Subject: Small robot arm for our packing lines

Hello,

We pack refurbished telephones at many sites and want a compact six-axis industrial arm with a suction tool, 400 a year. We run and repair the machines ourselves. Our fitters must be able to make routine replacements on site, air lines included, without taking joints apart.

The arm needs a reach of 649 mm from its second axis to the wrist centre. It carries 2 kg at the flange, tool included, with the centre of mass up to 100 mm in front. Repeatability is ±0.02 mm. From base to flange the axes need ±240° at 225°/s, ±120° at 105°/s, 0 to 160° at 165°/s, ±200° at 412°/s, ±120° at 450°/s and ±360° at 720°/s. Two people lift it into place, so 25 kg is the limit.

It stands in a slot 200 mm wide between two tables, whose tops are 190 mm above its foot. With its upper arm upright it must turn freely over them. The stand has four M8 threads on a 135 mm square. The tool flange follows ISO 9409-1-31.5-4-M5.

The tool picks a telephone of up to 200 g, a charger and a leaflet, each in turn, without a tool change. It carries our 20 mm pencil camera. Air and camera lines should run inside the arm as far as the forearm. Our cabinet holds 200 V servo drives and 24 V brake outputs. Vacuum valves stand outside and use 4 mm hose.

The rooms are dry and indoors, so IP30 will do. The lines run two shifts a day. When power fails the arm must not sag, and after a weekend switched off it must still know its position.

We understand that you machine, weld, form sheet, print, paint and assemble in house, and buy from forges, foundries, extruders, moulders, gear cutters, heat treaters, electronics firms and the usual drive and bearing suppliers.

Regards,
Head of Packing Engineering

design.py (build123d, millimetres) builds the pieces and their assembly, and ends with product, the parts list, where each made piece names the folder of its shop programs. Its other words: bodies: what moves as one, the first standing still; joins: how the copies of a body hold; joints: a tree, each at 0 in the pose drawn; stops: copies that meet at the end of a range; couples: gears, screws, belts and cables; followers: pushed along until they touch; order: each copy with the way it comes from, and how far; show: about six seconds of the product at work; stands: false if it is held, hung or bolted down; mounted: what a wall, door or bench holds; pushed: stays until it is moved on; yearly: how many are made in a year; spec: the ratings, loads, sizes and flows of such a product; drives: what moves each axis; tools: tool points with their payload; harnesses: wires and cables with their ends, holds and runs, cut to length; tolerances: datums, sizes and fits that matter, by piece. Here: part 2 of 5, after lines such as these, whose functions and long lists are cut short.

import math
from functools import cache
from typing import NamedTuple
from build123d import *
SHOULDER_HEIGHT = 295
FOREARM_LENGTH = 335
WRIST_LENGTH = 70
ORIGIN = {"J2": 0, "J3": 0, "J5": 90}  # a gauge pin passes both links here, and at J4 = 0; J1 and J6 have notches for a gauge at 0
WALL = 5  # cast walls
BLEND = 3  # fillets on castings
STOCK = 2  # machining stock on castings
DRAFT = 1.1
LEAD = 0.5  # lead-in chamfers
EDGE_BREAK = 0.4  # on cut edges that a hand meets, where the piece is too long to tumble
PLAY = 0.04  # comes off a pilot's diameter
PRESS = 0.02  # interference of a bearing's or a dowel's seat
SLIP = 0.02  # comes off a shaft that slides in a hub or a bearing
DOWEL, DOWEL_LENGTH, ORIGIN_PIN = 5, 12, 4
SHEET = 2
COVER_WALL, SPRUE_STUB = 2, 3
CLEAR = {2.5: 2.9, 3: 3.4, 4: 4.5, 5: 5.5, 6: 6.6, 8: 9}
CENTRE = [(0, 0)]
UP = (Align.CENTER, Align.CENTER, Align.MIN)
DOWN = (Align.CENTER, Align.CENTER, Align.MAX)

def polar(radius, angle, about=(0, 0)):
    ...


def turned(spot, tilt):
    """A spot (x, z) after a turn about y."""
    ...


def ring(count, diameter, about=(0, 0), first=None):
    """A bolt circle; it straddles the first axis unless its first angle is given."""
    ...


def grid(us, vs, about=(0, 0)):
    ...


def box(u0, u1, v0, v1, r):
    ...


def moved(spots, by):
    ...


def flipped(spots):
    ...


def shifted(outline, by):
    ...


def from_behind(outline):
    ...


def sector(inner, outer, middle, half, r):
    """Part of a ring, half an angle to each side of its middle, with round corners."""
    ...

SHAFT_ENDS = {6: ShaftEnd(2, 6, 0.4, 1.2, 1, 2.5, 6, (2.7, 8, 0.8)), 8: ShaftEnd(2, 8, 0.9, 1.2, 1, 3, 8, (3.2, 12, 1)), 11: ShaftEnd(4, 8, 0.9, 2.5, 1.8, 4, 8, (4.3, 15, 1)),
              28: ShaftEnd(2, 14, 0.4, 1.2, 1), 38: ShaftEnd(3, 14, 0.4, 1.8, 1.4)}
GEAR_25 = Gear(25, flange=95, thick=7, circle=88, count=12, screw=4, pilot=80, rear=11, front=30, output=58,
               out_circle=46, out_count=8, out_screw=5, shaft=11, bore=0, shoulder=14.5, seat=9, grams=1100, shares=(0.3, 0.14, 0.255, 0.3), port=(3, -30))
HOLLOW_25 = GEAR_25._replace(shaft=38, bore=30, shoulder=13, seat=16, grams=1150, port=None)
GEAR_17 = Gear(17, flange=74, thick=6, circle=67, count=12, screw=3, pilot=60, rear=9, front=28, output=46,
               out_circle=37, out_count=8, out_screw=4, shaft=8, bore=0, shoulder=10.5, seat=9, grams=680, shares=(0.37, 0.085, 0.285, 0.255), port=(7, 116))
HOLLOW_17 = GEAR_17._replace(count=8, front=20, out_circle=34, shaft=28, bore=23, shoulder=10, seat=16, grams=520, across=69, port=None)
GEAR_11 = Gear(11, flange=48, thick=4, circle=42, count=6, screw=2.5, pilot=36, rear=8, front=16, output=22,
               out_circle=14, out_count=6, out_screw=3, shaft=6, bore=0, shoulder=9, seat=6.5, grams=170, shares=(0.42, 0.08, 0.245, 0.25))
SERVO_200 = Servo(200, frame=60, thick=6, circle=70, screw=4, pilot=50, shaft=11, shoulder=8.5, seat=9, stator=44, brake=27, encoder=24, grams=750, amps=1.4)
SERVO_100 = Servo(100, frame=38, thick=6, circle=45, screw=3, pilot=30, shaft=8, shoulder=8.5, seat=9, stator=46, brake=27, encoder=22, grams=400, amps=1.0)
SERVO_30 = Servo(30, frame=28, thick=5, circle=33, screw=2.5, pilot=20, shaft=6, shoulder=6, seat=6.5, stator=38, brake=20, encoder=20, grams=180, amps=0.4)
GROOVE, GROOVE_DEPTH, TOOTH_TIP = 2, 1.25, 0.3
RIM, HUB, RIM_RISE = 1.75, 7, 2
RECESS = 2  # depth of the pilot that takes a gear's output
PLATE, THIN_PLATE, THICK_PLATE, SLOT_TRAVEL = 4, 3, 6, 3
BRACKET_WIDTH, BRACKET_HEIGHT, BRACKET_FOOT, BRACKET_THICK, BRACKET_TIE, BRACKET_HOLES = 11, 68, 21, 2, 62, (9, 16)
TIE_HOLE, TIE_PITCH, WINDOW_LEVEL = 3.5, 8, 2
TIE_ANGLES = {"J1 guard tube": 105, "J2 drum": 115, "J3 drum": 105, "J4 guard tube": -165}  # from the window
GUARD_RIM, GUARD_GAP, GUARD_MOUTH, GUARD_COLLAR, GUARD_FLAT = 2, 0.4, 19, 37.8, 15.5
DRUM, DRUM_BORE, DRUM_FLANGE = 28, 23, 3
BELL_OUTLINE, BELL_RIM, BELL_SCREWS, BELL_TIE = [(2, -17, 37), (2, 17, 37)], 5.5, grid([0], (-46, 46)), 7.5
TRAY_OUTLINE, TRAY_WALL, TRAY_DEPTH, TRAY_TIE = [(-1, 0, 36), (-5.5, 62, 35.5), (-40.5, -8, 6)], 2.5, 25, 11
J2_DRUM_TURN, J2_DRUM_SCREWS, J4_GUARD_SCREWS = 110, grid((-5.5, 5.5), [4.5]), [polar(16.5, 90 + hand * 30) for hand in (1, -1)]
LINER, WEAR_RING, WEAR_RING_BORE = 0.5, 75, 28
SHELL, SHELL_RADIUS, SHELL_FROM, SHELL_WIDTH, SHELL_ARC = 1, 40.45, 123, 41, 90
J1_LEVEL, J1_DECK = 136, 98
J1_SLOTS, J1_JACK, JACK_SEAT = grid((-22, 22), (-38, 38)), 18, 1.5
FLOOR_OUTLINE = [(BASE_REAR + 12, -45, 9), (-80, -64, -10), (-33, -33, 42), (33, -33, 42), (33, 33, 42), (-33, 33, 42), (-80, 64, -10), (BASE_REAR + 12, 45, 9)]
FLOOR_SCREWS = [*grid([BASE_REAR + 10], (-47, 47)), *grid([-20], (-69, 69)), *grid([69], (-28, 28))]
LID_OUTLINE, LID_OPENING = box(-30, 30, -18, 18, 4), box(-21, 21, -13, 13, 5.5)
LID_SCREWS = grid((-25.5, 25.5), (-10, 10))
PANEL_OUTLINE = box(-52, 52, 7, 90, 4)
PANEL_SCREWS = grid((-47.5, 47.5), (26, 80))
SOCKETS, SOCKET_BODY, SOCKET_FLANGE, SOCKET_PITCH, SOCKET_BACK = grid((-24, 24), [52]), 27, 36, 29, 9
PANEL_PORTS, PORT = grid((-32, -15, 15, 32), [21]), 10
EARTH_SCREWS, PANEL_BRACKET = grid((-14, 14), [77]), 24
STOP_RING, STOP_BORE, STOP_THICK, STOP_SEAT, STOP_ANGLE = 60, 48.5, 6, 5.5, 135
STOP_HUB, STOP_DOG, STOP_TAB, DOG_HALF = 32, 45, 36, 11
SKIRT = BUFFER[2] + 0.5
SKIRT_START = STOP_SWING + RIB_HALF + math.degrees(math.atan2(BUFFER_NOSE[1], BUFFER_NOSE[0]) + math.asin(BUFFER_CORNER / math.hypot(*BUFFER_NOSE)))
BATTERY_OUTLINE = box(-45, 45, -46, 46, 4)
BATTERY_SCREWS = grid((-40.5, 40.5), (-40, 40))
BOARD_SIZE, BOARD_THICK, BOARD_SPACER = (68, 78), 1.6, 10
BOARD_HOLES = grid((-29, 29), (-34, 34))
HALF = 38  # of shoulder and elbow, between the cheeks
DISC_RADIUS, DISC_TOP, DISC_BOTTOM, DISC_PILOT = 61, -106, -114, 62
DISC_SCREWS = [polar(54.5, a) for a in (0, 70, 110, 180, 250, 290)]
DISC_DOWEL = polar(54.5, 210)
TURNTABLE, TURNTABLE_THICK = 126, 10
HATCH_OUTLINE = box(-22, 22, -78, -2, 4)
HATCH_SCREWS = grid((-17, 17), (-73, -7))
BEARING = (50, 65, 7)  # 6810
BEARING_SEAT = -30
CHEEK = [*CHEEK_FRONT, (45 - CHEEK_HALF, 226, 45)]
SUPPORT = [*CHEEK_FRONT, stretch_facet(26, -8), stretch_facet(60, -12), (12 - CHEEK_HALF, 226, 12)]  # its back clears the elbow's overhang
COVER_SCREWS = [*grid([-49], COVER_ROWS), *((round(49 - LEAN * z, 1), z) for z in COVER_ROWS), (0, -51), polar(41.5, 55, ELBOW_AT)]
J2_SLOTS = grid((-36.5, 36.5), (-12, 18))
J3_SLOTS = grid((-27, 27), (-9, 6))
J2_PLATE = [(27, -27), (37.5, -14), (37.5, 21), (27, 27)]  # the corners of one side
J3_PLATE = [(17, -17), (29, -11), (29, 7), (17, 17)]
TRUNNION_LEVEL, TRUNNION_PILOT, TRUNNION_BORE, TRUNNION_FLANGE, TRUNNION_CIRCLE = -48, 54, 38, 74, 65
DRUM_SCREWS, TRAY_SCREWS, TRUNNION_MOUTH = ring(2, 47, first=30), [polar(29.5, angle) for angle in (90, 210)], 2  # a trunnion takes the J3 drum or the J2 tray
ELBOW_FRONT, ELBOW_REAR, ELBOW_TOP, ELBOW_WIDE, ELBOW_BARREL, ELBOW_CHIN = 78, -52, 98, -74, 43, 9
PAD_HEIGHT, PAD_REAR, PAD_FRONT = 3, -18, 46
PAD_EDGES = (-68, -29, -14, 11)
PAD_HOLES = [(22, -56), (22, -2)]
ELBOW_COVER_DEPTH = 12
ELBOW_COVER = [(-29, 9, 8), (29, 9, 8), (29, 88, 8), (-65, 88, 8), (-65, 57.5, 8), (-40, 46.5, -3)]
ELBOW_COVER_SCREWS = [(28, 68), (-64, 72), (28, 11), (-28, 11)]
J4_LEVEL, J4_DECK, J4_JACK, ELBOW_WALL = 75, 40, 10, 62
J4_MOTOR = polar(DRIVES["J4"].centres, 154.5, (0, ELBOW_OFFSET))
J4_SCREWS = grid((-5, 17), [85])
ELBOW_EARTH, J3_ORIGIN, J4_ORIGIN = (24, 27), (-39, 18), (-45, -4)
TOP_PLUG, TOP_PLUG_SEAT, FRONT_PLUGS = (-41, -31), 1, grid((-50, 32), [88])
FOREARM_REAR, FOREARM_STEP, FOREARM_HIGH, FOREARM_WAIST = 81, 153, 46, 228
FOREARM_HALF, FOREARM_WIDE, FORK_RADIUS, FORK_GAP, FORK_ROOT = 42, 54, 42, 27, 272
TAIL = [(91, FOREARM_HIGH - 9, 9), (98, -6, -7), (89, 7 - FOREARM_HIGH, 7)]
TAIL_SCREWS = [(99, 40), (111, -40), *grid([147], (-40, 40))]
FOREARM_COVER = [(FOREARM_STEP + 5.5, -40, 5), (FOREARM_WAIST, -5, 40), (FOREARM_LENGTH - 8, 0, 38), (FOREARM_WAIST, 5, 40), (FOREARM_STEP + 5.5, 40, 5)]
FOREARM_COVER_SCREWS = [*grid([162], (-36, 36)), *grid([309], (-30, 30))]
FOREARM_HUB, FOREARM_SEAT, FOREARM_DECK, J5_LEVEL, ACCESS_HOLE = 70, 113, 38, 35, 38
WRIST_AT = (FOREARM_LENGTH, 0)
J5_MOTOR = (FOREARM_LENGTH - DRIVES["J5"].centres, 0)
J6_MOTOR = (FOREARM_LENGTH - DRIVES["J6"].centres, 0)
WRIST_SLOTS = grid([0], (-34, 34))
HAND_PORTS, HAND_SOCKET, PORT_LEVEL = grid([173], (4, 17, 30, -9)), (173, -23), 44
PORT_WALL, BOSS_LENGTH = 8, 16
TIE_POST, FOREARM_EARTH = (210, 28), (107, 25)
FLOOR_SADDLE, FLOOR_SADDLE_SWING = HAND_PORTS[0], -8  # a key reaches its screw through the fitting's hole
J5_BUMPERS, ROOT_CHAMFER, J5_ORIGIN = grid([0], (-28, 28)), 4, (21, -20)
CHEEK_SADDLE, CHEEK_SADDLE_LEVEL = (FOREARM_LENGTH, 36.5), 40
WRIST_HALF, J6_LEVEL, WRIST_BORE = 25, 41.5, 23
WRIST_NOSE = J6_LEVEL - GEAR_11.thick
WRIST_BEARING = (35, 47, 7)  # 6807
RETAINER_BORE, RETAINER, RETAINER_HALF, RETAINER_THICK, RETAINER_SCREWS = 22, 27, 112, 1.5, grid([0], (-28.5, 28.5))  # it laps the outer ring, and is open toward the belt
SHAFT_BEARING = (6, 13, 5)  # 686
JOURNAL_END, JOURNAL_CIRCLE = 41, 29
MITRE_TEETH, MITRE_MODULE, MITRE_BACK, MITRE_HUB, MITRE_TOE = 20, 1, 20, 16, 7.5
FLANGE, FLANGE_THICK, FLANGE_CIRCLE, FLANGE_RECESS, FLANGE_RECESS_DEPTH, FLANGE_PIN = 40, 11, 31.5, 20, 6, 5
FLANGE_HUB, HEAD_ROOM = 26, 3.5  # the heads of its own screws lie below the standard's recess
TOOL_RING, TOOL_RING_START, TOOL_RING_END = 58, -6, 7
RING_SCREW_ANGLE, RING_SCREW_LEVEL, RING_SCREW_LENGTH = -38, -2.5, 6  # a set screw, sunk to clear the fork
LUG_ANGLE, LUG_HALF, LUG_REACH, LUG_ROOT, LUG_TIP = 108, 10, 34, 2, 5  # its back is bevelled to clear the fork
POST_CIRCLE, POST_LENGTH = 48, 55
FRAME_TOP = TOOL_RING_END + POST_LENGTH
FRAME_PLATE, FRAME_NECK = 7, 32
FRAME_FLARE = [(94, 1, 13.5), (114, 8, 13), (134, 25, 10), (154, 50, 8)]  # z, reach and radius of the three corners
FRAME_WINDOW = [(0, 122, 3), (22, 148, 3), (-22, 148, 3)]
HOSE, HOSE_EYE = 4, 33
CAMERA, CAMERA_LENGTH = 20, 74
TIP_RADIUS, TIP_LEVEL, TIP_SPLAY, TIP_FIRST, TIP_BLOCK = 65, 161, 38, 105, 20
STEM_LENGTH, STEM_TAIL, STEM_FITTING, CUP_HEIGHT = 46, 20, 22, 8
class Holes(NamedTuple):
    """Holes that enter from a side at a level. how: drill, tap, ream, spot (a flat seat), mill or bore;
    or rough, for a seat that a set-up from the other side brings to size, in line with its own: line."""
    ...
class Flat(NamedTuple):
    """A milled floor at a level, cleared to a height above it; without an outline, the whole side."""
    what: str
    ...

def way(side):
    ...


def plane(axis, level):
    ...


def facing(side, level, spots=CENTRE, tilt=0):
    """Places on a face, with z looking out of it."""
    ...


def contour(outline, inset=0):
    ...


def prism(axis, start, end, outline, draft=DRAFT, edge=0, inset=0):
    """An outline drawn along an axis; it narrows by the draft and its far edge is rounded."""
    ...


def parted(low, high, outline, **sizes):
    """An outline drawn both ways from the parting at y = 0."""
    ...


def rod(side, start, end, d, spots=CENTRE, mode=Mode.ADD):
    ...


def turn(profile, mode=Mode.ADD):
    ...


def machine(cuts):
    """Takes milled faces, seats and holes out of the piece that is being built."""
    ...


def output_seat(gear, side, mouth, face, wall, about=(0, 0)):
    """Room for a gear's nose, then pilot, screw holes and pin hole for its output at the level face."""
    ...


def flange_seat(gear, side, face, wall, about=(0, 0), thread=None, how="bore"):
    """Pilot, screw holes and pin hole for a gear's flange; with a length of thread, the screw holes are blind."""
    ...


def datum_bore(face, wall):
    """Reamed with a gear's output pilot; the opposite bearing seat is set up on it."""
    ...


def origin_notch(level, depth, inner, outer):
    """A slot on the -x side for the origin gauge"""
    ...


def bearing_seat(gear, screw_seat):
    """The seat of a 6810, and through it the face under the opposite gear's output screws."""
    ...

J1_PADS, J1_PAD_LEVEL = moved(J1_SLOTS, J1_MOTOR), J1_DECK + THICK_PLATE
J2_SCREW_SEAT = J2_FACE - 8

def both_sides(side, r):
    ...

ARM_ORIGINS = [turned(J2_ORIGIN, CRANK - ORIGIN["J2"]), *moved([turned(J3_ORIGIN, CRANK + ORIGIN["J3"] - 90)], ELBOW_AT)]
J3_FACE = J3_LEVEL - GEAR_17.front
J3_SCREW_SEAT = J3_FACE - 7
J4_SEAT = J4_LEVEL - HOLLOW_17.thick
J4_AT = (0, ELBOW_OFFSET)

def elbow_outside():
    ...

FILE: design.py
@cache
def elbow_room():
    ceiling, back = ELBOW_TOP - WALL, ELBOW_REAR - 12
    with BuildPart() as room:
        low = [(0, 0, ELBOW_BARREL - WALL), (58, ELBOW_CHIN - 12, -17), (ELBOW_WALL - 3, 19, 3), (ELBOW_WALL - 3, 50, 3), (back, 50, 3), (back, 8, 3), (-50, -1, -6)]
        add(prism("Y", BEARING_SEAT + 3, J3_SCREW_SEAT - STOCK, low, draft=0))
        section = [(-29, 42, 4), (29, 42, 4), (29, ceiling - 4, 4), (ELBOW_WIDE + 9, ceiling - 4.5, 4), (ELBOW_WIDE + 9, 56, 4), (-37, 48, -4)]
        add(prism("X", back, ELBOW_WALL, section, draft=0))
        add(prism("X", 38, ELBOW_WALL, box(-30, 30, 19, 50, 4), draft=0))  # round the J4 pulley
        add(prism("X", J4_DECK + THICK_PLATE + 1, ELBOW_WALL, [(-20, 40, 3.5), (-25, 62, 3.5), (-50, 62, 3.5)], draft=0))  # and its belt
        add(prism("X", ELBOW_WALL - 1, ELBOW_FRONT - WALL, box(ELBOW_WIDE + 6, -40, 56, ceiling - 2, 4), draft=0, edge=BLEND))  # beside the gear
        add(prism("X", J4_DECK + THICK_PLATE - STOCK, ELBOW_WALL + 1, box(-11, 23, 80, 99, 3), draft=0), mode=Mode.SUBTRACT)  # motor deck
        for (y, z), (dy, dz) in zip(ELBOW_COVER_SCREWS, ((10, 0), (-10, 0), (10, -5), (-10, -5))):  # bosses, tied to the wall
            add(prism("X", back - 4, ELBOW_REAR + 14, [(y, z, 4.5), (y + dy, z + dz, 5)], draft=0), mode=Mode.SUBTRACT)
    return room.part


J4_JACK_HOLE = Holes("jack screw", "-Y", ELBOW_WIDE, [(J4_DECK + THICK_PLATE / 2, J4_MOTOR[1] + J4_JACK)], CLEAR[3], WALL, through=True)
J4_WELL = HOLLOW_17.across / 2 + 0.5, HOLLOW_17.flange / 2 + 0.5
ELBOW_PLUGS = [Holes("threads for a user's cable clamps", "+X", ELBOW_FRONT, FRONT_PLUGS, 3, 7, "tap"),
               Holes("thread for a user's cable clamp", "+Z", ELBOW_TOP - TOP_PLUG_SEAT, [TOP_PLUG], 3, WALL, "tap", True)]
ELBOW_CUTS = [
    *output_seat(GEAR_17, "+Y", HALF, J3_FACE, 7 + STOCK),
    datum_bore(J3_FACE, 7 + STOCK),
    *bearing_seat(GEAR_17, J3_SCREW_SEAT),
    Holes("J3 origin pin", "-Y", -HALF, [J3_ORIGIN], ORIGIN_PIN, 6, "ream"),
    J4_JACK_HOLE,
    Flat("front", "+X", ELBOW_FRONT),
    Flat("gear well", "+X", J4_SEAT, shifted(box(-J4_WELL[0], J4_WELL[0], -J4_WELL[1], J4_WELL[1], 26), J4_AT), ELBOW_FRONT - J4_SEAT),
    *flange_seat(HOLLOW_17, "+X", J4_SEAT, J4_SEAT - ELBOW_WALL, J4_AT, 8.5),
    Holes("J4 origin pin", "+X", ELBOW_FRONT, moved([J4_ORIGIN], J4_AT), ORIGIN_PIN, 6, "ream"),
    Flat("cover face", "-X", ELBOW_REAR),
    Flat("motor deck", "-X", J4_DECK + THICK_PLATE, box(-20, 29, 74, 92.5, 8.5), STOCK + 1),
    Holes("cover screws", "-X", ELBOW_REAR, ELBOW_COVER_SCREWS, 3, 9, "tap"),
    Holes("earth screw", "-X", ELBOW_REAR, [ELBOW_EARTH], 4, 6, "tap"),
    Flat("valve pads", "+Z", ELBOW_TOP + PAD_HEIGHT),
    Flat("between the pads", "+Z", ELBOW_TOP, box(PAD_REAR - 8, PAD_FRONT + 8, PAD_EDGES[1], PAD_EDGES[2], 6.5), PAD_HEIGHT),
    Holes("seat of the top screw", "+Z", ELBOW_TOP, [TOP_PLUG], 8, TOP_PLUG_SEAT, "spot"),
    *ELBOW_PLUGS,
    Holes("valve screws", "+Z", ELBOW_TOP + PAD_HEIGHT, PAD_HOLES, 4, 10.5, "tap", True),
]
ELBOW_JIG = [Holes("motor plate screws", "-X", J4_DECK + THICK_PLATE, J4_SCREWS, 4, 10.5, "tap")]


def make_elbow():
    with BuildPart() as elbow:
        add(elbow_outside())
        add(elbow_room(), mode=Mode.SUBTRACT)
        machine(ELBOW_CUTS + ELBOW_JIG)
    return elbow.part


# ================================================================ Forearm
J4_FACE = J4_LEVEL + HOLLOW_17.front
FORK = [(FOREARM_STEP - 10, 5.5 - FOREARM_HIGH, 5), (FOREARM_WAIST, 40.5 - FOREARM_HIGH, 40), (*WRIST_AT, FORK_RADIUS),
        (FOREARM_WAIST, FOREARM_HIGH - 40.5, 40), (FOREARM_STEP - 10, FOREARM_HIGH - 5.5, 5)]
FOREARM_ROOM = box(FOREARM_SEAT + STOCK, FORK_ROOT - WALL, WALL + 0.5 - FOREARM_HIGH, FOREARM_HIGH - WALL - 0.5, 8)
FORK_POCKET = [(FORK_ROOT + 5, -30, 5), (297, -30, 5), (301, -16, 5), (301, 16, 5), (297, 30, 5), (FORK_ROOT + 5, 30, 5)]
TAIL_POCKET, TAIL_POCKET_FLOOR = [(91, 36, 4), (98, -6, -12), (93, -36, 3), (135, -36, 3), (135, 36, 4)], 33
EARTH_SEAT = 1.5
ORIGIN_PLUG_SEAT = 110.2  # a plug shuts the J4 gauge hole from inside the tail pocket
TAIL_OUTLINE = [*TAIL, (FOREARM_STEP - 2, 2 - FOREARM_HIGH, 2), (FOREARM_STEP - 2, FOREARM_HIGH - 2, 2)]


@cache
def forearm_outside():
    with BuildPart() as body:
        add(parted(-40, 40, box(FOREARM_REAR - STOCK - 1, FOREARM_SEAT, -40, 40, 2)))
        rod("+X", 70, 120, FOREARM_HUB, mode=Mode.INTERSECT)  # hub
        add(parted(-FOREARM_WIDE - STOCK, FOREARM_WIDE + STOCK, TAIL_OUTLINE))
        add(parted(-FOREARM_HALF - STOCK, FOREARM_HALF + STOCK, FORK))
        for hand in (-1, 1):
            add(prism("Y", hand * (FOREARM_HALF + STOCK), hand * (FORK_GAP + WALL), FORK_POCKET, 2, edge=BLEND), mode=Mode.SUBTRACT)
    return body.part


@cache
def forearm_room():
    past = FOREARM_WIDE + 10
    with BuildPart() as room:
        add(parted(-past, past, FOREARM_ROOM))
        for hand, motor in ((1, J5_MOTOR), (-1, J6_MOTOR)):
            add(prism("Y", hand * TAIL_POCKET_FLOOR, hand * past, TAIL_POCKET))
            for spots, face in ((FOREARM_COVER_SCREWS[:2], FOREARM_HALF), (TAIL_SCREWS, FOREARM_WIDE), ([(motor[0], z) for _, z in WRIST_SLOTS], FOREARM_DECK)):
                for x, z in spots:
                    add(prism("Y", hand * (face - BOSS_LENGTH), hand * past, [(x, z, 4.5), (x, math.copysign(50, z), 5)], draft=0), mode=Mode.SUBTRACT)
        pad = box(HAND_SOCKET[0] - 8, HAND_SOCKET[0] + 8, PORT_LEVEL - PORT_WALL, 50, 2)
        add(prism("Y", HAND_SOCKET[1] - 8, FOREARM_DECK - 0.5, pad, draft=0), mode=Mode.SUBTRACT)  # takes the fittings' threads
    return room.part


@cache
def fork_gap():
    with BuildPart() as gap:
        add(prism("Z", -56, 56, box(FORK_ROOT, FOREARM_LENGTH + 56, -FORK_GAP, FORK_GAP, 4), draft=0))
        rod("+X", FORK_ROOT - 12, FORK_ROOT + 1, ACCESS_HOLE)  # a driver reaches the J4 output screws through it
        for hand in (-1, 1):  # the root's edges are broken for the tool ring
            with Locations(Pos(FORK_ROOT, 0, hand * (FOREARM_HIGH - 2 - ROOT_CHAMFER)) * Rot(0, 45 - hand * 90, 0)):
                Box(10, 2 * FORK_GAP - 8, 10, align=(Align.MIN, Align.CENTER, Align.MIN))
    return gap.part


J5_ORIGIN_HOLE = Holes("J5 origin pin", "-Y", -FOREARM_HALF, moved([turned(J5_ORIGIN, ORIGIN["J5"])], WRIST_AT), ORIGIN_PIN, FOREARM_HALF - FORK_GAP, "ream", True)
FOREARM_CUTS = [
    *(cut for side, hand, motor in (("+Y", 1, J5_MOTOR), ("-Y", -1, J6_MOTOR)) for cut in (
        Flat("plate face", side, hand * FOREARM_WIDE),
        Flat("cover face", side, hand * FOREARM_HALF, box(FOREARM_STEP, FOREARM_LENGTH + 52, -56, 56, 8.5), STOCK + 1),
        Flat("motor deck", side, hand * FOREARM_DECK, shifted(box(-21, 21, -40, 40, 5.5), motor), FOREARM_HALF - FOREARM_DECK),
        Flat("seat of the output screws", side, -hand, box(FOREARM_SEAT, FOREARM_SEAT + 18, -30, 30, 8.5), FOREARM_WIDE + 1),
        Holes("motor plate screws", side, hand * FOREARM_DECK, [(motor[0], z) for _, z in WRIST_SLOTS], 4, 10, "tap"),
        Holes("plate screws", side, hand * FOREARM_WIDE, TAIL_SCREWS, 3, 7, "tap"),
        Holes("cover screws", side, hand * FOREARM_HALF, FOREARM_COVER_SCREWS, 3, 7, "tap"))),
    Holes("J5 gear seat", "+Y", FOREARM_HALF, [WRIST_AT], GEAR_11.flange + 1, FOREARM_HALF - J5_LEVEL, "mill"),
    *flange_seat(GEAR_11, "+Y", J5_LEVEL, J5_LEVEL - FORK_GAP, WRIST_AT, how="rough"),
    Holes("earth seat", "+Y", TAIL_POCKET_FLOOR, [FOREARM_EARTH], 12, EARTH_SEAT, "spot"),
    Holes("earth screw", "+Y", TAIL_POCKET_FLOOR - EARTH_SEAT, [FOREARM_EARTH], 4, 6, "tap"),
    Holes("gear pilot H7", "-Y", FORK_GAP, [WRIST_AT], GEAR_11.pilot, J5_LEVEL - FORK_GAP, "line", True),
    J5_ORIGIN_HOLE,
    Holes("bearing seat N7", "-Y", -FOREARM_HALF, [WRIST_AT], WRIST_BEARING[1] - PRESS, WRIST_BEARING[2], "bore"),
    Holes("bearing shoulder", "-Y", WRIST_BEARING[2] - FOREARM_HALF, [WRIST_AT], WRIST_BEARING[1] - 3, 9, "mill"),
    Holes("retainer screws", "-Y", -FOREARM_HALF, moved(RETAINER_SCREWS, WRIST_AT), 3, 8, "tap"),
    Flat("hub face", "-X", FOREARM_REAR),
    *output_seat(HOLLOW_17, "-X", FOREARM_REAR, J4_FACE, FOREARM_SEAT - J4_FACE),
    Holes("bore that runs on the guard tube", "-X", J4_FACE, CENTRE, HOLLOW_17.bore - 0.5, FOREARM_SEAT - J4_FACE, "bore", True),
    Holes("J4 origin pin", "-X", 104, [J4_ORIGIN], ORIGIN_PIN, 7, "ream", True),
    Flat("seat of the fittings", "+Z", PORT_LEVEL, box(HAND_SOCKET[0] - 8, HAND_SOCKET[0] + 8, -50, 50, 6.5), 2),
    Holes("air fittings", "+Z", PORT_LEVEL, HAND_PORTS, PORT, PORT_WALL, "tap", True),
    Holes("hand socket", "+Z", PORT_LEVEL, [HAND_SOCKET], 8, PORT_WALL, "tap", True),
    Flat("saddle seat", "+Z", CHEEK_SADDLE_LEVEL, shifted(box(-16, 16, -16, 16, 6.5), CHEEK_SADDLE), 3),
    Holes("saddle screw", "+Z", CHEEK_SADDLE_LEVEL, [CHEEK_SADDLE], 4, 7, "tap"),
]
FOREARM_JIG = [Holes("tie post and saddle", "-Z", -FOREARM_HIGH, [TIE_POST, FLOOR_SADDLE], 4, 7, "tap", True), Holes("J5 bumpers", "+X", FORK_ROOT, J5_BUMPERS, 4, WALL, "tap", True)]


def make_forearm():
    with BuildPart() as forearm:
        add(forearm_outside())
        add(forearm_room(), mode=Mode.SUBTRACT)
        add(fork_gap(), mode=Mode.SUBTRACT)
        machine(FOREARM_CUTS + FOREARM_JIG)
    return forearm.part


# ================================================================ Wrist
J5_FACE = J5_LEVEL - GEAR_11.front
J5_SCREW_SEAT = J5_FACE - 4
WRIST_SHOULDER = 26
WRIST_OUTLINE = [(0, 0, WRIST_HALF), (WRIST_NOSE + 1, 1 - WRIST_HALF, 1), (WRIST_NOSE + 1, WRIST_HALF - 1, 1)]
WRIST_CUTS = [
    *output_seat(GEAR_11, "+Y", WRIST_HALF, J5_FACE, 5),
    datum_bore(J5_FACE, 5),
    Holes("J5 origin pin", "-Y", -WRIST_HALF, [J5_ORIGIN], ORIGIN_PIN, 6, "ream"),
    Holes("gear room", "-Y", -WRIST_HALF, CENTRE, WRIST_BORE - 0.5, WRIST_HALF + J5_SCREW_SEAT, "mill"),
    Holes("journal pilot H7", "-Y", -WRIST_HALF, CENTRE, WRIST_BORE, 5, "bore"),
    Holes("journal screws", "-Y", -WRIST_HALF, ring(4, JOURNAL_CIRCLE), 2.5, 6, "tap"),
    Holes("J6 gear pilot H7", "+X", WRIST_NOSE, CENTRE, GEAR_11.pilot, 4.5, "bore"),
    Holes("way for the mitre gear", "+X", WRIST_NOSE - 4.5, CENTRE, WRIST_BORE + 1, WRIST_NOSE - 4.5, "mill"),
    *flange_seat(GEAR_11, "+X", WRIST_NOSE, 4.5, thread=8.5)[1:],
]
WRIST_JIG = [Holes("grease plug of the mitre gears", "-Z", -WRIST_HALF, [(10, -8)], 4, 19, "tap", True)]


def make_wrist_body():
    with BuildPart() as wrist:
        add(prism("Y", -WRIST_HALF, WRIST_HALF, WRIST_OUTLINE, draft=0))
        split(bisect_by=plane("X", WRIST_SHOULDER), keep=Keep.BOTTOM)
        rod("+X", WRIST_SHOULDER, WRIST_NOSE, GEAR_11.flange)
        machine(WRIST_CUTS + WRIST_JIG)
    return wrist.part


# ================================================================ Moulded covers
class Dish(NamedTuple):
    outline: list
    depth: float
    draft: float
    edge: float
    screws: list
    sprue: tuple = None  # where a stub of it stays inside


FOREARM_DISH = Dish(FOREARM_COVER, FOREARM_WIDE + SHEET - FOREARM_HALF, 2, 2.8, FOREARM_COVER_SCREWS)
ELBOW_DISH = Dish(from_behind(ELBOW_COVER), ELBOW_COVER_DEPTH, 8, 3.5, flipped(ELBOW_COVER_SCREWS), (-35, -72))


def dish_room(dish):
    with BuildPart() as room:
        add(prism("Z", 0, dish.depth - COVER_WALL, dish.outline, dish.draft, dish.edge - COVER_WALL, COVER_WALL))
        with Locations(*dish.screws):
            Cone(3.1, 3.3, dish.depth - 1, align=UP, mode=Mode.SUBTRACT)
            Cone(1.9, CLEAR[3] / 2, dish.depth, align=UP)
        if dish.sprue:
            add(prism("Z", 0, dish.depth, [(*dish.sprue, SPRUE_STUB / 2)], -DRAFT), mode=Mode.SUBTRACT)
    return room.part


def make_dish(dish):
    with BuildPart() as cover:
        add(prism("Z", 0, dish.depth, dish.outline, dish.draft, dish.edge))
        add(dish_room(dish), mode=Mode.SUBTRACT)
    return cover.part


def make_forearm_cover():
    return make_dish(FOREARM_DISH)


def make_elbow_cover():
    return make_dish(ELBOW_DISH)


# ================================================================ Flat pieces
class Blank(NamedTuple):
    """A piece of sheet: its cut-outs are outlines, its tapped holes are drilled afterwards. broken: the side on which its outline is chamfered."""
    outline: list
    thick: float
    cutouts: list
    tapped: list = []
    inset: float = 0
    broken: str = None


def rounds(spots, d):
    return [[(u, v, d / 2)] for u, v in spots]


def slots(spots, angle):
    return [[(*polar(hand * SLOT_TRAVEL / 2, angle, spot), CLEAR[4] / 2) for hand in (-1, 1)] for spot in spots]


def tapped(what, thick, spots, d):
    return Holes(what, "+Z", thick, spots, d, thick, "tap", True)


def motor_plate(servo, thick, outline, cutouts, *more):
    """Drawn about the motor's axis."""
    return Blank(outline, thick, rounds(CENTRE, servo.pilot + 0.3) + cutouts, [tapped("motor screws", thick, ring(4, servo.circle), servo.screw), *more])


def jack_thread(servo, offset, depth, through=False):
    """In a motor plate's edge: a screw through the link's wall draws the belt tight."""
    return Holes("jack screw", "-X", -servo.frame / 2, [(offset, THICK_PLATE / 2)], 3, depth, "tap", through)


def retainer_outline():
    tips, ears = [(*polar(RETAINER_BORE + 2.05, hand * RETAINER_HALF), 2) for hand in (-1, 1)], [(*spot, 4) for spot in RETAINER_SCREWS]
    return [tips[0], ears[0], (0, 0, RETAINER), ears[1], tips[1], (0, 0, -RETAINER_BORE)]


TIE_OFFSET = 9  # a cable bracket stands this far from the axis that the harness follows
SOCKET_HOLES = grid(*[(-SOCKET_PITCH / 2, SOCKET_PITCH / 2)] * 2)
SOCKET_SCREWS = [spot for at in SOCKETS for spot in moved(SOCKET_HOLES, at)]
J1_BRACKET = grid([0], BRACKET_HOLES, (0, PANEL_BRACKET))
J4_SLOTS = [(y - J4_MOTOR[0], z - J4_MOTOR[1]) for y, z in J4_SCREWS]
J4_AXIS = (J4_AT[0] - J4_MOTOR[0], J4_AT[1] - J4_MOTOR[1])
J4_EARS = moved(J4_GUARD_SCREWS, J4_AXIS)  # they carry the guard tube
J4_PLATE = [(-17, -17, 2), (17, -17, 2), (*J4_EARS[0], 3.7), (*J4_AXIS, -12.7), (*J4_EARS[1], 3.7), (68, -4, -6), (68, 7, 3), (68, 15, 3), (17, 17, 2), (-17, 17, 2)]
BLANKS = {
    "Bottom plate": Blank(FLOOR_OUTLINE, SHEET, rounds(FLOOR_SCREWS, CLEAR[3]), inset=0.5),
    "Belt lid": Blank(LID_OUTLINE, SHEET, rounds(LID_SCREWS, CLEAR[3])),
    "Battery cover": Blank(BATTERY_OUTLINE, SHEET, rounds(BATTERY_SCREWS + BOARD_HOLES, CLEAR[3])),
    "Connector panel": Blank(PANEL_OUTLINE, PLATE, rounds(PANEL_SCREWS + SOCKET_SCREWS, CLEAR[3]) + rounds(SOCKETS, SOCKET_BODY + 0.5) + rounds(PANEL_PORTS, PORT + 0.4),
                             [tapped("bracket", PLATE, J1_BRACKET, 3), tapped("earth screws", PLATE, EARTH_SCREWS, 4)]),
    "Bearing retainer": Blank(retainer_outline(), RETAINER_THICK, rounds(RETAINER_SCREWS, CLEAR[3])),
    "J1 liner": Blank(BELL_OUTLINE, LINER, []),
    "J2 liner": Blank(TRAY_OUTLINE, LINER, []),
    "J4 wear ring": Blank([(0, 0, WEAR_RING / 2)], LINER, rounds(CENTRE, WEAR_RING_BORE)),
    "Shoulder cover": Blank(HATCH_OUTLINE, SHEET, rounds(HATCH_SCREWS, CLEAR[3])),
    "Belt cover": Blank(CHEEK, SHEET, rounds(COVER_SCREWS, CLEAR[3]), inset=0.5, broken="-Z"),
    "Cable cover": Blank(SUPPORT, SHEET, rounds(COVER_SCREWS, CLEAR[3]), inset=0.5, broken="+Z"),
    "Forearm plate": Blank(TAIL_OUTLINE, SHEET, rounds(TAIL_SCREWS, CLEAR[3]), inset=1),
    "J1 motor plate": motor_plate(SERVO_200, THICK_PLATE, box(-30, 30, -45, 45, 4), slots(J1_SLOTS, 0), jack_thread(SERVO_200, J1_JACK, 8)),
    "J2 motor plate": motor_plate(SERVO_200, PLATE, both_sides(flipped(J2_PLATE[::-1]), 4), slots(flipped(J2_SLOTS), 90)),
    "J3 motor plate": motor_plate(SERVO_100, PLATE, both_sides(flipped(J3_PLATE[::-1]), 4), slots(flipped(J3_SLOTS), 90)),
    "J4 motor plate": motor_plate(SERVO_100, THICK_PLATE, J4_PLATE, slots(J4_SLOTS, 0), jack_thread(SERVO_100, J4_JACK, 9.5, True), tapped("guard tube", THICK_PLATE, J4_EARS, 3)),
    "Wrist motor plate": motor_plate(SERVO_30, THIN_PLATE, box(-16, 16, -39, 39, 4), slots(WRIST_SLOTS, 0)),
}


def make_flat(name):
    blank = BLANKS[name]
    with BuildPart() as piece:
        with BuildSketch():
            add(contour(blank.outline, blank.inset))
            for cutout in blank.cutouts:
                add(contour(cutout), mode=Mode.SUBTRACT)
        extrude(amount=blank.thick)
        if blank.broken:
            chamfer(piece.faces().sort_by(Axis((0, 0, 0), way(blank.broken)))[-1].outer_wire().edges(), EDGE_BREAK)
        machine(blank.tapped)
    return piece.part


# ================================================================ Suction tool
TIPS = [Rot(0, 0, TIP_FIRST + 120 * k) * Pos(TIP_RADIUS, 0, TIP_LEVEL) * Rot(0, TIP_SPLAY, 0) for k in range(3)]
POSTS = ring(4, POST_CIRCLE, first=0)
CAMERA_SCREWS = ring(2, 26.5, first=45)


def trefoil(reach, radius):
    return [(*spot, radius) for spot in ring(3, 2 * reach, first=TIP_FIRST)]

def make_tool_frame():
    plate = FRAME_TOP + FRAME_PLATE
    with BuildPart() as frame:
        turn([(0, FRAME_TOP), (TOOL_RING / 2, FRAME_TOP), (TOOL_RING / 2, plate), (FRAME_NECK / 2, plate, 2), (FRAME_NECK / 2, FRAME_FLARE[0][0], 1), (0, FRAME_FLARE[0][0])])
        loft([plane("Z", z) * contour(trefoil(reach, radius)) for z, reach, radius in FRAME_FLARE])
        add(prism("Z", FRAME_FLARE[-1][0], TIP_LEVEL + 3, trefoil(TIP_RADIUS - 10, 9), draft=0, edge=2))
        with PolarLocations(0, 3, TIP_FIRST):
            add(prism("Z", FRAME_TOP, plate, [(TOOL_RING / 2 - 9, 0, 10), (HOSE_EYE, 0, 6.5)], draft=0))
            add(prism("X", 0, -TIP_RADIUS, FRAME_WINDOW, draft=0), mode=Mode.SUBTRACT)
        with Locations(*TIPS):
            Cylinder(10, TIP_BLOCK)
            Cylinder(CLEAR[6] / 2, 2 * TIP_BLOCK, mode=Mode.SUBTRACT)
            with Locations((0, 0, -TIP_BLOCK / 2)):
                Cylinder(6.5, 2 * STEM_FITTING, align=DOWN, mode=Mode.SUBTRACT)  # room for the stem's nut and fitting
        rod("+Z", FRAME_TOP, FRAME_TOP + CAMERA_LENGTH, CAMERA + 0.5, mode=Mode.SUBTRACT)
        rod("+Z", FRAME_TOP + CAMERA_LENGTH, TIP_LEVEL + 3, 30, mode=Mode.SUBTRACT)  # the camera looks through it
        rod("+Z", FRAME_TOP, plate, CLEAR[4], POSTS, Mode.SUBTRACT)
        rod("+Z", FRAME_TOP, plate, HOSE + 3.5, ring(3, 2 * HOSE_EYE, first=TIP_FIRST), Mode.SUBTRACT)
        rod("+Z", FRAME_TOP, FRAME_TOP + 10, 2.3, CAMERA_SCREWS, Mode.SUBTRACT)
    return frame.part


# ================================================================ Turned pieces: half sections (radius, z, chamfer) and their holes
def make_turned(profile, cuts=()):
    with BuildPart() as piece:
        turn(profile)
        machine(cuts)
    return piece.part


# Turntable: z = 0 on the J1 gear's output
J1_FACE = J1_LEVEL + GEAR_25.front
TABLE_TOP = SHOULDER_HEIGHT + DISC_BOTTOM - J1_FACE
TABLE_PILOT, TABLE_SEAT = TABLE_TOP + RECESS, 11
TABLE_UNDER = TABLE_TOP - TURNTABLE_THICK
TURNTABLE_PROFILE = [
    (GEAR_25.output / 2, -RECESS, LEAD), (STOP_DOG, -RECESS, LEAD), (STOP_DOG, TABLE_UNDER), (TURNTABLE / 2, TABLE_UNDER, LEAD),
    (TURNTABLE / 2, TABLE_TOP, 1), ((DISC_PILOT - PLAY) / 2, TABLE_TOP), ((DISC_PILOT - PLAY) / 2, TABLE_PILOT, LEAD), (HOLLOW_25.bore / 2 - 0.25, TABLE_PILOT, LEAD),
    (HOLLOW_25.bore / 2 - 0.25, 0), (GEAR_25.output / 2, 0)]


def flatted(radius, flat, r):
    """A circle with a flat on its +x side."""
    side = math.sqrt((radius - r + 0.01) ** 2 - (flat - r) ** 2)
    return [(0, 0, radius), (flat - r, -side, r), (flat - r, side, r)]


TURNTABLE_CUTS = [
    Flat("round the stop dog", "-Z", TABLE_UNDER, sector(STOP_HUB, STOP_DOG + 5, STOP_ANGLE + 180, 180 - DOG_HALF, 4.2), TABLE_UNDER + RECESS),
    Flat("keyed seat of the guard tube", "-Z", GUARD_RIM, flatted(GUARD_COLLAR / 2 + 0.3, GUARD_FLAT + 0.1, 3.2), GUARD_RIM),
    Holes("heads of the output screws", "+Z", TABLE_PILOT, ring(GEAR_25.out_count, GEAR_25.out_circle), 10, TABLE_PILOT - TABLE_SEAT, "mill"),
    Holes("output screws", "+Z", TABLE_SEAT, ring(GEAR_25.out_count, GEAR_25.out_circle), CLEAR[5], TABLE_SEAT, through=True),
    Holes("output pin", "+Z", TABLE_PILOT, [(GEAR_25.out_circle / 2, 0)], GEAR_25.out_screw - 1, TABLE_PILOT, "ream", True),
    Holes("shoulder screws", "+Z", TABLE_TOP, DISC_SCREWS, 5, TURNTABLE_THICK, "tap", True),
    Holes("shoulder dowel, tight", "+Z", TABLE_TOP, [DISC_DOWEL], DOWEL - PRESS, 7, "ream"),
    origin_notch(TABLE_TOP, TURNTABLE_THICK + 0.5, STOP_RING, 67),
]


def make_turntable():
    return make_turned(TURNTABLE_PROFILE, TURNTABLE_CUTS)


# Stop ring: z = 0 on the rib. Tab and skirt lie about -x
STOP_RING_PROFILE = [(STOP_BORE, -SKIRT, LEAD), (STOP_RING - LEAD, -SKIRT, LEAD), (STOP_RING - LEAD, 0), (STOP_RING, 0),
                     (STOP_RING, STOP_THICK, LEAD), (STOP_TAB, STOP_THICK, 0.3), (STOP_TAB, 0), (STOP_BORE, 0)]
STOP_RING_CUTS = [
    Flat("beside the skirt", "-Z", 0, sector(STOP_BORE - 7, STOP_RING + 7, 0, SKIRT_START, 6.5), SKIRT),
    Flat("beside the tab", "-Z", STOP_THICK + 0.3, sector(STOP_TAB - 4, STOP_DOG + 3, 0, 180 - DOG_HALF, 3.2), STOP_THICK + 0.3),
]


def make_stop_ring():
    return make_turned(STOP_RING_PROFILE, STOP_RING_CUTS)


# The gear's crossed rollers locate each link. The journal opposite slides in its ball bearing, with this gap to its shoulder
FLOAT = 1
# Trunnion: z = 0 under its flange. It has room in the side support, so the bearing centres it before its screws are tightened
TRUNNION_END, TRUNNION_THICK, TRUNNION_SEAT, TRUNNION_NECK = BEARING_SEAT - TRUNNION_LEVEL, 4, (BEARING[0] - SLIP) / 2, TRUNNION_PILOT / 2 - 0.2
TRUNNION_PROFILE = [
    (TRUNNION_BORE / 2, -TRUNNION_END, 1), (TRUNNION_SEAT, -TRUNNION_END, LEAD), (TRUNNION_SEAT, BEARING[2] + FLOAT - TRUNNION_END),
    (TRUNNION_NECK, BEARING[2] + FLOAT - TRUNNION_END, 0.3), (TRUNNION_NECK, 0), (TRUNNION_FLANGE / 2, 0, 0.3),
    (TRUNNION_FLANGE / 2, TRUNNION_THICK, LEAD), (TRUNNION_BORE / 2, TRUNNION_THICK, TRUNNION_MOUTH)]
TRUNNION_CUTS = [Holes("screws", "+Z", TRUNNION_THICK, ring(6, TRUNNION_CIRCLE, first=0), CLEAR[4], TRUNNION_THICK, through=True),
                 Holes("drum screws", "+Z", TRUNNION_THICK, DRUM_SCREWS, 3, 7, "tap"), Holes("tray screws", "+Z", TRUNNION_THICK, TRAY_SCREWS, 3, TRUNNION_THICK, "tap", True)]


def make_trunnion():
    return make_turned(TRUNNION_PROFILE, TRUNNION_CUTS)


# Wrist journal and cross shaft: z from the wrist centre along the J5 axis
JOURNAL_START, JOURNAL_SHOULDER = MITRE_BACK + 1, FOREARM_HALF - WRIST_BEARING[2]
JOURNAL_SEAT, JOURNAL_BORE = (WRIST_BEARING[0] - SLIP) / 2, (SHAFT_BEARING[1] - PRESS / 2) / 2
JOURNAL_LAND, LAND_BAND = (JOURNAL_START + SHAFT_BEARING[2], JOURNAL_END - SHAFT_BEARING[2]), 0.025  # the 686s' shoulders match the spacer between their inner rings
JOURNAL_PROFILE = [
    (JOURNAL_BORE, JOURNAL_START, 0.3), ((WRIST_BORE - PLAY) / 2, JOURNAL_START, LEAD), ((WRIST_BORE - PLAY) / 2, WRIST_HALF), (19, WRIST_HALF, LEAD),
    (19, JOURNAL_SHOULDER - FLOAT), (JOURNAL_SEAT, JOURNAL_SHOULDER - FLOAT), (JOURNAL_SEAT, JOURNAL_END, LEAD), (JOURNAL_BORE, JOURNAL_END, 0.3),
    (JOURNAL_BORE, JOURNAL_LAND[1]), (5.5, JOURNAL_LAND[1]), (5.5, JOURNAL_LAND[0]), (JOURNAL_BORE, JOURNAL_LAND[0])]
JOURNAL_CUTS = [Holes("screws", "+Z", JOURNAL_END, ring(4, JOURNAL_CIRCLE), CLEAR[2.5], JOURNAL_END - WRIST_HALF, through=True)]
PULLEY_START, CROSS_END = FOREARM_DECK + SERVO_30.shoulder, SHAFT_ENDS[SHAFT_BEARING[0]]
SHAFT_START, SHAFT_END, SHAFT_RADIUS = MITRE_TOE + 0.5, PULLEY_START + SERVO_30.seat, SHAFT_BEARING[0] / 2
MITRE_KEY = SHAFT_START + SERVO_30.seat  # a mitre gear's key lies between here and the shaft's end
CROSS_SHAFT_PROFILE = [(0, SHAFT_START), (SHAFT_RADIUS, SHAFT_START, 0.4), (SHAFT_RADIUS, SHAFT_END, 0.4), (0, SHAFT_END)]
CROSS_SHAFT_CUTS = [Flat("keyseat", "+X", SHAFT_RADIUS - CROSS_END.sunk, box(-CROSS_END.key / 2, CROSS_END.key / 2, *span, 0.95), CROSS_END.sunk)
                    for span in ((SHAFT_START - 1.5, MITRE_KEY - CROSS_END.key_start), (PULLEY_START + CROSS_END.key_start, SHAFT_END + 1.5))]
CROSS_SHAFT_JIG = [Holes("end screw", side, z, CENTRE, CROSS_END.screw, CROSS_END.screw_length, "tap") for side, z in (("-Z", SHAFT_START), ("+Z", SHAFT_END))]


def make_wrist_journal():
    return make_turned(JOURNAL_PROFILE, JOURNAL_CUTS)


def make_cross_shaft():
    return make_turned(CROSS_SHAFT_PROFILE, CROSS_SHAFT_CUTS + CROSS_SHAFT_JIG)


CAP_LENGTH = 13.5
CAP_PROFILE = [(GEAR_11.pilot / 2 + 0.05, 0, LEAD), (GEAR_11.flange / 2, 0, 0.3), (GEAR_11.flange / 2, CAP_LENGTH, LEAD), (GEAR_11.pilot / 2 + 0.05, CAP_LENGTH, 0.3)]
CAP_CUTS = [origin_notch(CAP_LENGTH, 3, FLANGE / 2 + 1, 28)]  # the J6 gauge sits on the flange's pin hole
CAP_JIG = [Holes("screws", "+Z", CAP_LENGTH, ring(GEAR_11.count, GEAR_11.circle), CLEAR[GEAR_11.screw], CAP_LENGTH + 1, through=True)]


def make_wrist_cap():
    return make_turned(CAP_PROFILE, CAP_CUTS + CAP_JIG)


FLANGE_FLOOR, FLANGE_SEAT = FLANGE_RECESS_DEPTH + HEAD_ROOM, WRIST_LENGTH - J6_LEVEL - GEAR_11.front
FLANGE_WEB = FLANGE_SEAT - FLANGE_FLOOR
FLANGE_PROFILE = [
    (0, -FLANGE_SEAT), (GEAR_11.output / 2, -FLANGE_SEAT), (GEAR_11.output / 2, -FLANGE_SEAT - RECESS, 0.3), (FLANGE_HUB / 2, -FLANGE_SEAT - RECESS, 0.3),
    (FLANGE_HUB / 2, -FLANGE_THICK), (FLANGE / 2 - 0.01, -FLANGE_THICK, LEAD),
    (FLANGE / 2 - 0.01, 0, LEAD), (FLANGE_RECESS / 2, 0, LEAD), (FLANGE_RECESS / 2, -FLANGE_FLOOR), (0, -FLANGE_FLOOR)]
FLANGE_CUTS = [
    Holes("tool screws", "+Z", 0, ring(4, FLANGE_CIRCLE), 5, FLANGE_THICK, "tap", True),
    Holes("tool pin H7", "+Z", 0, [(FLANGE_CIRCLE / 2, 0)], FLANGE_PIN, 7, "ream"),
    Holes("output screws", "+Z", -FLANGE_FLOOR, ring(GEAR_11.out_count, GEAR_11.out_circle), CLEAR[3], FLANGE_WEB, through=True),
    Holes("output pin", "+Z", -FLANGE_FLOOR, [(GEAR_11.out_circle / 2, 0)], GEAR_11.out_screw - 1, FLANGE_WEB, "ream", True),
]


def make_tool_flange():
    return make_turned(FLANGE_PROFILE, FLANGE_CUTS)


TOOL_RING_PROFILE = [(FLANGE_RECESS / 2, 0), (FLANGE / 2, 0), (FLANGE / 2, TOOL_RING_START, LEAD), (TOOL_RING / 2, TOOL_RING_START, 2),
                     (TOOL_RING / 2, LUG_ROOT), (LUG_REACH, LUG_TIP), (LUG_REACH, TOOL_RING_END, LEAD), (FLANGE_RECESS / 2, TOOL_RING_END, LEAD)]
TOOL_RING_CUTS = [
    Flat("round the lug", "+Z", LUG_ROOT - 0.5, sector(TOOL_RING / 2, LUG_REACH + 5, LUG_ANGLE + 180, 180 - LUG_HALF, 4.2), TOOL_RING_END - LUG_ROOT + 0.5),
    Holes("flange screws", "+Z", TOOL_RING_END, ring(4, FLANGE_CIRCLE), CLEAR[5], TOOL_RING_END, through=True),
    Holes("pin, tight", "+Z", TOOL_RING_END, [(FLANGE_CIRCLE / 2, 0)], FLANGE_PIN - PRESS, TOOL_RING_END, "ream", True),
    Holes("posts", "+Z", TOOL_RING_END, POSTS, 4, TOOL_RING_END - TOOL_RING_START, "tap", True),
]
RING_SCREW = Rot(0, 0, RING_SCREW_ANGLE) * facing("+X", FLANGE / 2, [(0, RING_SCREW_LEVEL)])[0]  # where the set screw bears on the flange
RING_WALL = (TOOL_RING - FLANGE) / 2


def make_tool_ring():
    with BuildPart() as piece:
        add(make_turned(TOOL_RING_PROFILE, TOOL_RING_CUTS))
        with Locations(RING_SCREW * Pos(0, 0, -1)):
            Cylinder(2, RING_WALL + 1, align=UP, mode=Mode.SUBTRACT)
    return piece.part


def pulley_profile(pulley):
    """An end washer or the shaft's shoulder lies in a recess as deep as the rim."""
    top, rim, bore, washer = pulley.width / 2, pulley.radius + RIM_RISE, pulley.bore / 2, SHAFT_ENDS[pulley.bore].washer
    low = -top - pulley.rim
    mouth = [(bore, -top, 0.3), (washer[1] / 2 + 0.5, -top), (washer[1] / 2 + 0.5, low)] if washer else [(bore, low, 0.3)]
    return [*mouth, (rim, low), (rim, -top), (pulley.radius, -top), (pulley.radius, top), (bore, top, 0.3)]


def set_screw_holes(pulley):
    """In the hub, beside the belt: one over the key, one over a flat."""
    rim = pulley.radius + RIM_RISE
    return [Holes("set screw", side, rim, [(0, -(pulley.width + HUB) / 2)], 4, rim - pulley.bore / 2 + 0.6, "tap", True) for side in ("+X", "+Y") if pulley.rim == HUB]


def keyway(bore, start, end):
    with Locations((0, 0, start)):
        Box(bore / 2 + SHAFT_ENDS[bore].keyway, SHAFT_ENDS[bore].key, end - start, align=(Align.MIN, Align.CENTER, Align.MIN), mode=Mode.SUBTRACT)


def make_pulley(pulley):
    with BuildSketch() as teeth:
        Circle(pulley.radius)
        with PolarLocations(pulley.radius - GROOVE_DEPTH + GROOVE / 2, pulley.teeth):
            Circle(GROOVE / 2, mode=Mode.SUBTRACT)
        fillet(teeth.vertices(), TOOTH_TIP)
    with BuildPart() as piece:
        turn(pulley_profile(pulley))
        with BuildSketch():
            Circle(pulley.radius + 1)
            add(teeth.sketch, mode=Mode.SUBTRACT)
        extrude(amount=pulley.width / 2, both=True, mode=Mode.SUBTRACT)
        keyway(pulley.bore, -pulley.width / 2 - pulley.rim, pulley.width / 2)
        machine(set_screw_holes(pulley))
    return piece.part


# ================================================================ Harness guides
class Drum(NamedTuple):
    """A tube through which the harness comes along +z. It leaves on the +x side, and is tied further round at the level tie."""
    outside: float
    bore: float
    tie: float
    profile: list
    cuts: list
    jig: list = []


def window(side, start, end):
    return Flat("window", side, WINDOW_LEVEL * way(side).X, box(-20, 20, start, end, 4.2), 13)


def drum(outside, bore, length, tie, foot, cuts, *jig):
    return Drum(outside, bore, tie, [*foot, (outside / 2, length, 0.8), (bore / 2, length, 0.8)], cuts, list(jig))


def guard_tube(gear, bore, mouth, collar, thick, length, tie, cuts):
    """It also keeps the harness off a gear's fast hollow shaft. Its collar lies under z = 0."""
    r = gear.bore / 2 - GUARD_GAP
    return drum(2 * r, bore, length, tie, [(bore / 2, -mouth, 0.8), (r, -mouth, 0.3), (r, -thick), (collar / 2, -thick, 0.3), (collar / 2, 0), (r, 0)], cuts)


def across(spots, angle=90):
    """Spots of a link, for a drum that is turned on it."""
    return [turned(spot, angle) for spot in spots]


TRAY_LEVEL = TRUNNION_LEVEL - TRUNNION_THICK - TRAY_DEPTH
J2_DRUM_LENGTH, TONGUE, TONGUE_TIE = J2_SCREW_SEAT - TRAY_LEVEL - 0.5, 34, 26
DRUMS = {
    # It turns with the turntable, which traps its collar on the gear's output
    "J1 guard tube": guard_tube(HOLLOW_25, 25, GUARD_MOUTH, GUARD_COLLAR, GUARD_RIM, 159, 104, [
        window("+X", 68, 112), Flat("flat", "+X", GUARD_FLAT, box(-16, 16, -6, 4, 4.2), 4)]),
    # It stands on the shoulder's hub and reaches through the trunnion
    "J2 drum": drum(DRUM, DRUM_BORE, J2_DRUM_LENGTH, J2_SCREW_SEAT - TRAY_LEVEL - TRAY_TIE, [(DRUM_BORE / 2, DRUM_FLANGE), (0, DRUM_FLANGE), (0, 0), (DRUM / 2, 0, 0.3)],
                    [window("-X", -5, 38), window("+X", 56, J2_DRUM_LENGTH + 5)], Holes("screws", "-Z", 0, across(J2_DRUM_SCREWS, J2_DRUM_TURN), CLEAR[3], DRUM_FLANGE + 1, through=True)),
    # It reaches from the trunnion into the elbow
    "J3 drum": drum(DRUM, DRUM_BORE, 57, 48, [(DRUM_BORE / 2, -DRUM_FLANGE, 2), (28, -DRUM_FLANGE, LEAD), (28, 0), (DRUM / 2, 0)],
                    [window("+X", 24, 62)], Holes("screws", "-Z", -DRUM_FLANGE, across(flipped(DRUM_SCREWS)), CLEAR[3], DRUM_FLANGE + 1, through=True)),
    # It stands still on the motor plate. The forearm's bore centres it before its screws are tightened; the J3 loop ends on its tongue
    "J4 guard tube": guard_tube(HOLLOW_17, 18, TONGUE, 42, DRUM_FLANGE, 128, 95, [
        window("+X", 75, 100), window("+X", -TONGUE - 5, -5), Holes("screws", "-Z", -DRUM_FLANGE, across(J4_GUARD_SCREWS, -90), 5, DRUM_FLANGE, through=True),
        Flat("flat that passes the motor's sockets", "-Z", 0.5, box(-20, 20, -26, -16, 4.2), DRUM_FLANGE + 0.5)]),
}


def tie_seat(radius, angle, z, about=(0, 0)):
    """A place on a wall's outside. The harness runs along its x, and a cable tie passes through a hole on each side."""
    return Pos(*about) * Rot(0, 0, angle) * facing("+X", radius, [(0, z)])[0]


TIE_SEATS = {name: [tie_seat(one.outside / 2, TIE_ANGLES[name], one.tie)] for name, one in DRUMS.items()}
TIE_SEATS["J4 guard tube"].append(tie_seat(DRUMS["J4 guard tube"].outside / 2, 180, -TONGUE_TIE) * Rot(0, 0, 90))
TIE_SEATS["J1 bell"] = [tie_seat(BELL_OUTLINE[0][2], -90, BELL_TIE, BELL_OUTLINE[0][:2])]
TIE_SEATS["J2 tray"] = [tie_seat(TRAY_OUTLINE[2][2], 184.6, TRAY_TIE, *flipped([TRAY_OUTLINE[2][:2]])) * Pos(8, 0)]
TIE_DEPTH = 5


def tie_holes(name):
    return [seat * Pos(0, hand * TIE_PITCH / 2) for seat in TIE_SEATS[name] for hand in (-1, 1)]


def drill_ties(name):
    with Locations(*tie_holes(name)):
        Cylinder(TIE_HOLE / 2, 2 * TIE_DEPTH, mode=Mode.SUBTRACT)


def make_drum(name):
    with BuildPart() as piece:
        turn(DRUMS[name].profile)
        machine(DRUMS[name].cuts + DRUMS[name].jig)
        drill_ties(name)
    return piece.part


BELL = Dish(BELL_OUTLINE, J1_PAD_LEVEL - BELL_RIM, DRAFT, 3, BELL_SCREWS)
TRAY = Dish(from_behind(TRAY_OUTLINE), TRAY_DEPTH, DRAFT, 3.5, flipped(TRAY_SCREWS))
BELL_DOOR, DOOR_HEIGHT, TRAY_DOOR = box(-44, -5, -60, -30, 2), 16, box(-50, -21, 7, 40, 2)
DOOR_DRAFT = 3
SINK, SINK_DEPTH = 6.8, 1.7  # for ISO 10642 M3


def door(dish, outline, height):
    """A gap in the wall, through which the harness leaves."""
    return prism("Z", 0, height, outline, DOOR_DRAFT) & prism("Z", 0, dish.depth, dish.outline, dish.draft)


def bell_room():
    with BuildPart() as room:
        add(prism("Z", 0, BELL.depth - COVER_WALL, BELL.outline, BELL.draft, BELL.edge - COVER_WALL, COVER_WALL))
        add(door(BELL, BELL_DOOR, DOOR_HEIGHT))
        rod("+Z", 0, BELL.depth, HOLLOW_25.bore + 1)
        rod("+Z", 0, BELL.depth, CLEAR[3], BELL.screws)
    return room.part


def tray_room():
    floor, mouth = TRAY.depth - TRAY_WALL, TRUNNION_BORE / 2 + TRUNNION_MOUTH + 0.5
    with BuildPart() as room:
        add(prism("Z", 0, floor, TRAY.outline, TRAY.draft, TRAY.edge - TRAY_WALL, TRAY_WALL))
        add(door(TRAY, TRAY_DOOR, floor))
        with Locations((0, 0, floor)):
            Cone(mouth + TRAY_WALL, mouth, TRAY_WALL, align=UP)
        rod("+Z", floor, TRAY.depth, ORIGIN_PIN + 2, flipped(ARM_ORIGINS[:1]))
        rod("+Z", floor, TRAY.depth, CLEAR[3], TRAY.screws)
        with Locations(*facing("+Z", floor, TRAY.screws)):
            Cone(SINK / 2, CLEAR[3] / 2, SINK_DEPTH, align=UP)
    return room.part


def tray_pockets():
    """The heads of the trunnion's screws lie in them, under the floor's face."""
    with BuildPart() as pockets:
        rod("+Z", TRAY.depth - TRAY_WALL, TRAY.depth + 1, 8.5, ring(6, TRUNNION_CIRCLE, first=0))
    return pockets.part


def make_guide(name, dish, *rooms):
    with BuildPart() as guide:
        add(prism("Z", 0, dish.depth, dish.outline, dish.draft, dish.edge))
        for room in rooms:
            add(room, mode=Mode.SUBTRACT)
        drill_ties(name)
    return guide.part


def make_j1_bell():
    """The J1 coil opens against its wall, clear of motor, cells and casting."""
    return make_guide("J1 bell", BELL, bell_room())


def make_j2_tray():
    """The J2 loop rolls along its wall."""
    return make_guide("J2 tray", TRAY, tray_room(), tray_pockets())


def make_j4_liner():
    """Four such shells stand round the J4 loop."""
    with BuildPart() as liner:
        with BuildSketch(Plane.XZ):
            with Locations((SHELL_RADIUS, 0)):
                Rectangle(SHELL, SHELL_WIDTH, align=(Align.MAX, Align.MIN))
        revolve(axis=Axis.Z, revolution_arc=SHELL_ARC)
    return liner.part


# ================================================================ Bracket and board
BRACKET_EDGE = [(BRACKET_WIDTH / 2 - 1, -2, 1), (BRACKET_WIDTH / 2 - 1, BRACKET_TIE - 3.5, 1), (BRACKET_WIDTH / 2, BRACKET_TIE, -2),
                (BRACKET_WIDTH / 2 - 1.5, BRACKET_HEIGHT - 1.5, 1.5)]  # the tie sits in its notch
BRACKET_OUTLINE = BRACKET_EDGE + [(-y, z, r) for y, z, r in reversed(BRACKET_EDGE)]


def make_cable_bracket():
    thick = BRACKET_THICK
    with BuildPart() as bracket:
        with BuildSketch(Plane.XZ) as section:
            Polygon((0, 0), (BRACKET_FOOT, 0), (BRACKET_FOOT, thick), (thick, thick), (thick, BRACKET_HEIGHT), (0, BRACKET_HEIGHT), align=None)
            fillet(section.vertices().sort_by_distance((thick, thick, 0))[0], thick)
            fillet(section.vertices().sort_by_distance((0, 0, 0))[0], 2 * thick)
        extrude(amount=BRACKET_WIDTH / 2, both=True)
        fillet(bracket.edges().filter_by(Axis.Z).group_by(Axis.X)[-1], 1)
        add(prism("X", -1, BRACKET_FOOT + 1, BRACKET_OUTLINE, draft=0), mode=Mode.INTERSECT)
        rod("+Z", 0, thick, CLEAR[3], grid(BRACKET_HOLES, [0]), Mode.SUBTRACT)
    return bracket.part


BOARD_CORNER, CELL_ROWS = 4, (-21, -3, 15)
HOLDER_HOLES = [(hand * 23.25, y - hand * 6) for y in CELL_ROWS for hand in (-1, 1)]  # of three AA cell holders


def make_battery_board():
    with BuildPart() as board:
        with BuildSketch():
            RectangleRounded(*BOARD_SIZE, BOARD_CORNER)
            with Locations(*BOARD_HOLES):
                Circle(1.6, mode=Mode.SUBTRACT)
            with Locations(*HOLDER_HOLES):
                Circle(1.3, mode=Mode.SUBTRACT)
        extrude(amount=BOARD_THICK)
    return board.part


# ================================================================ Bought: strain wave gears
RUN = 0.025  # between the parts of a bought unit


def output_back(gear):
    return gear.front - 2 * gear.out_screw - 1
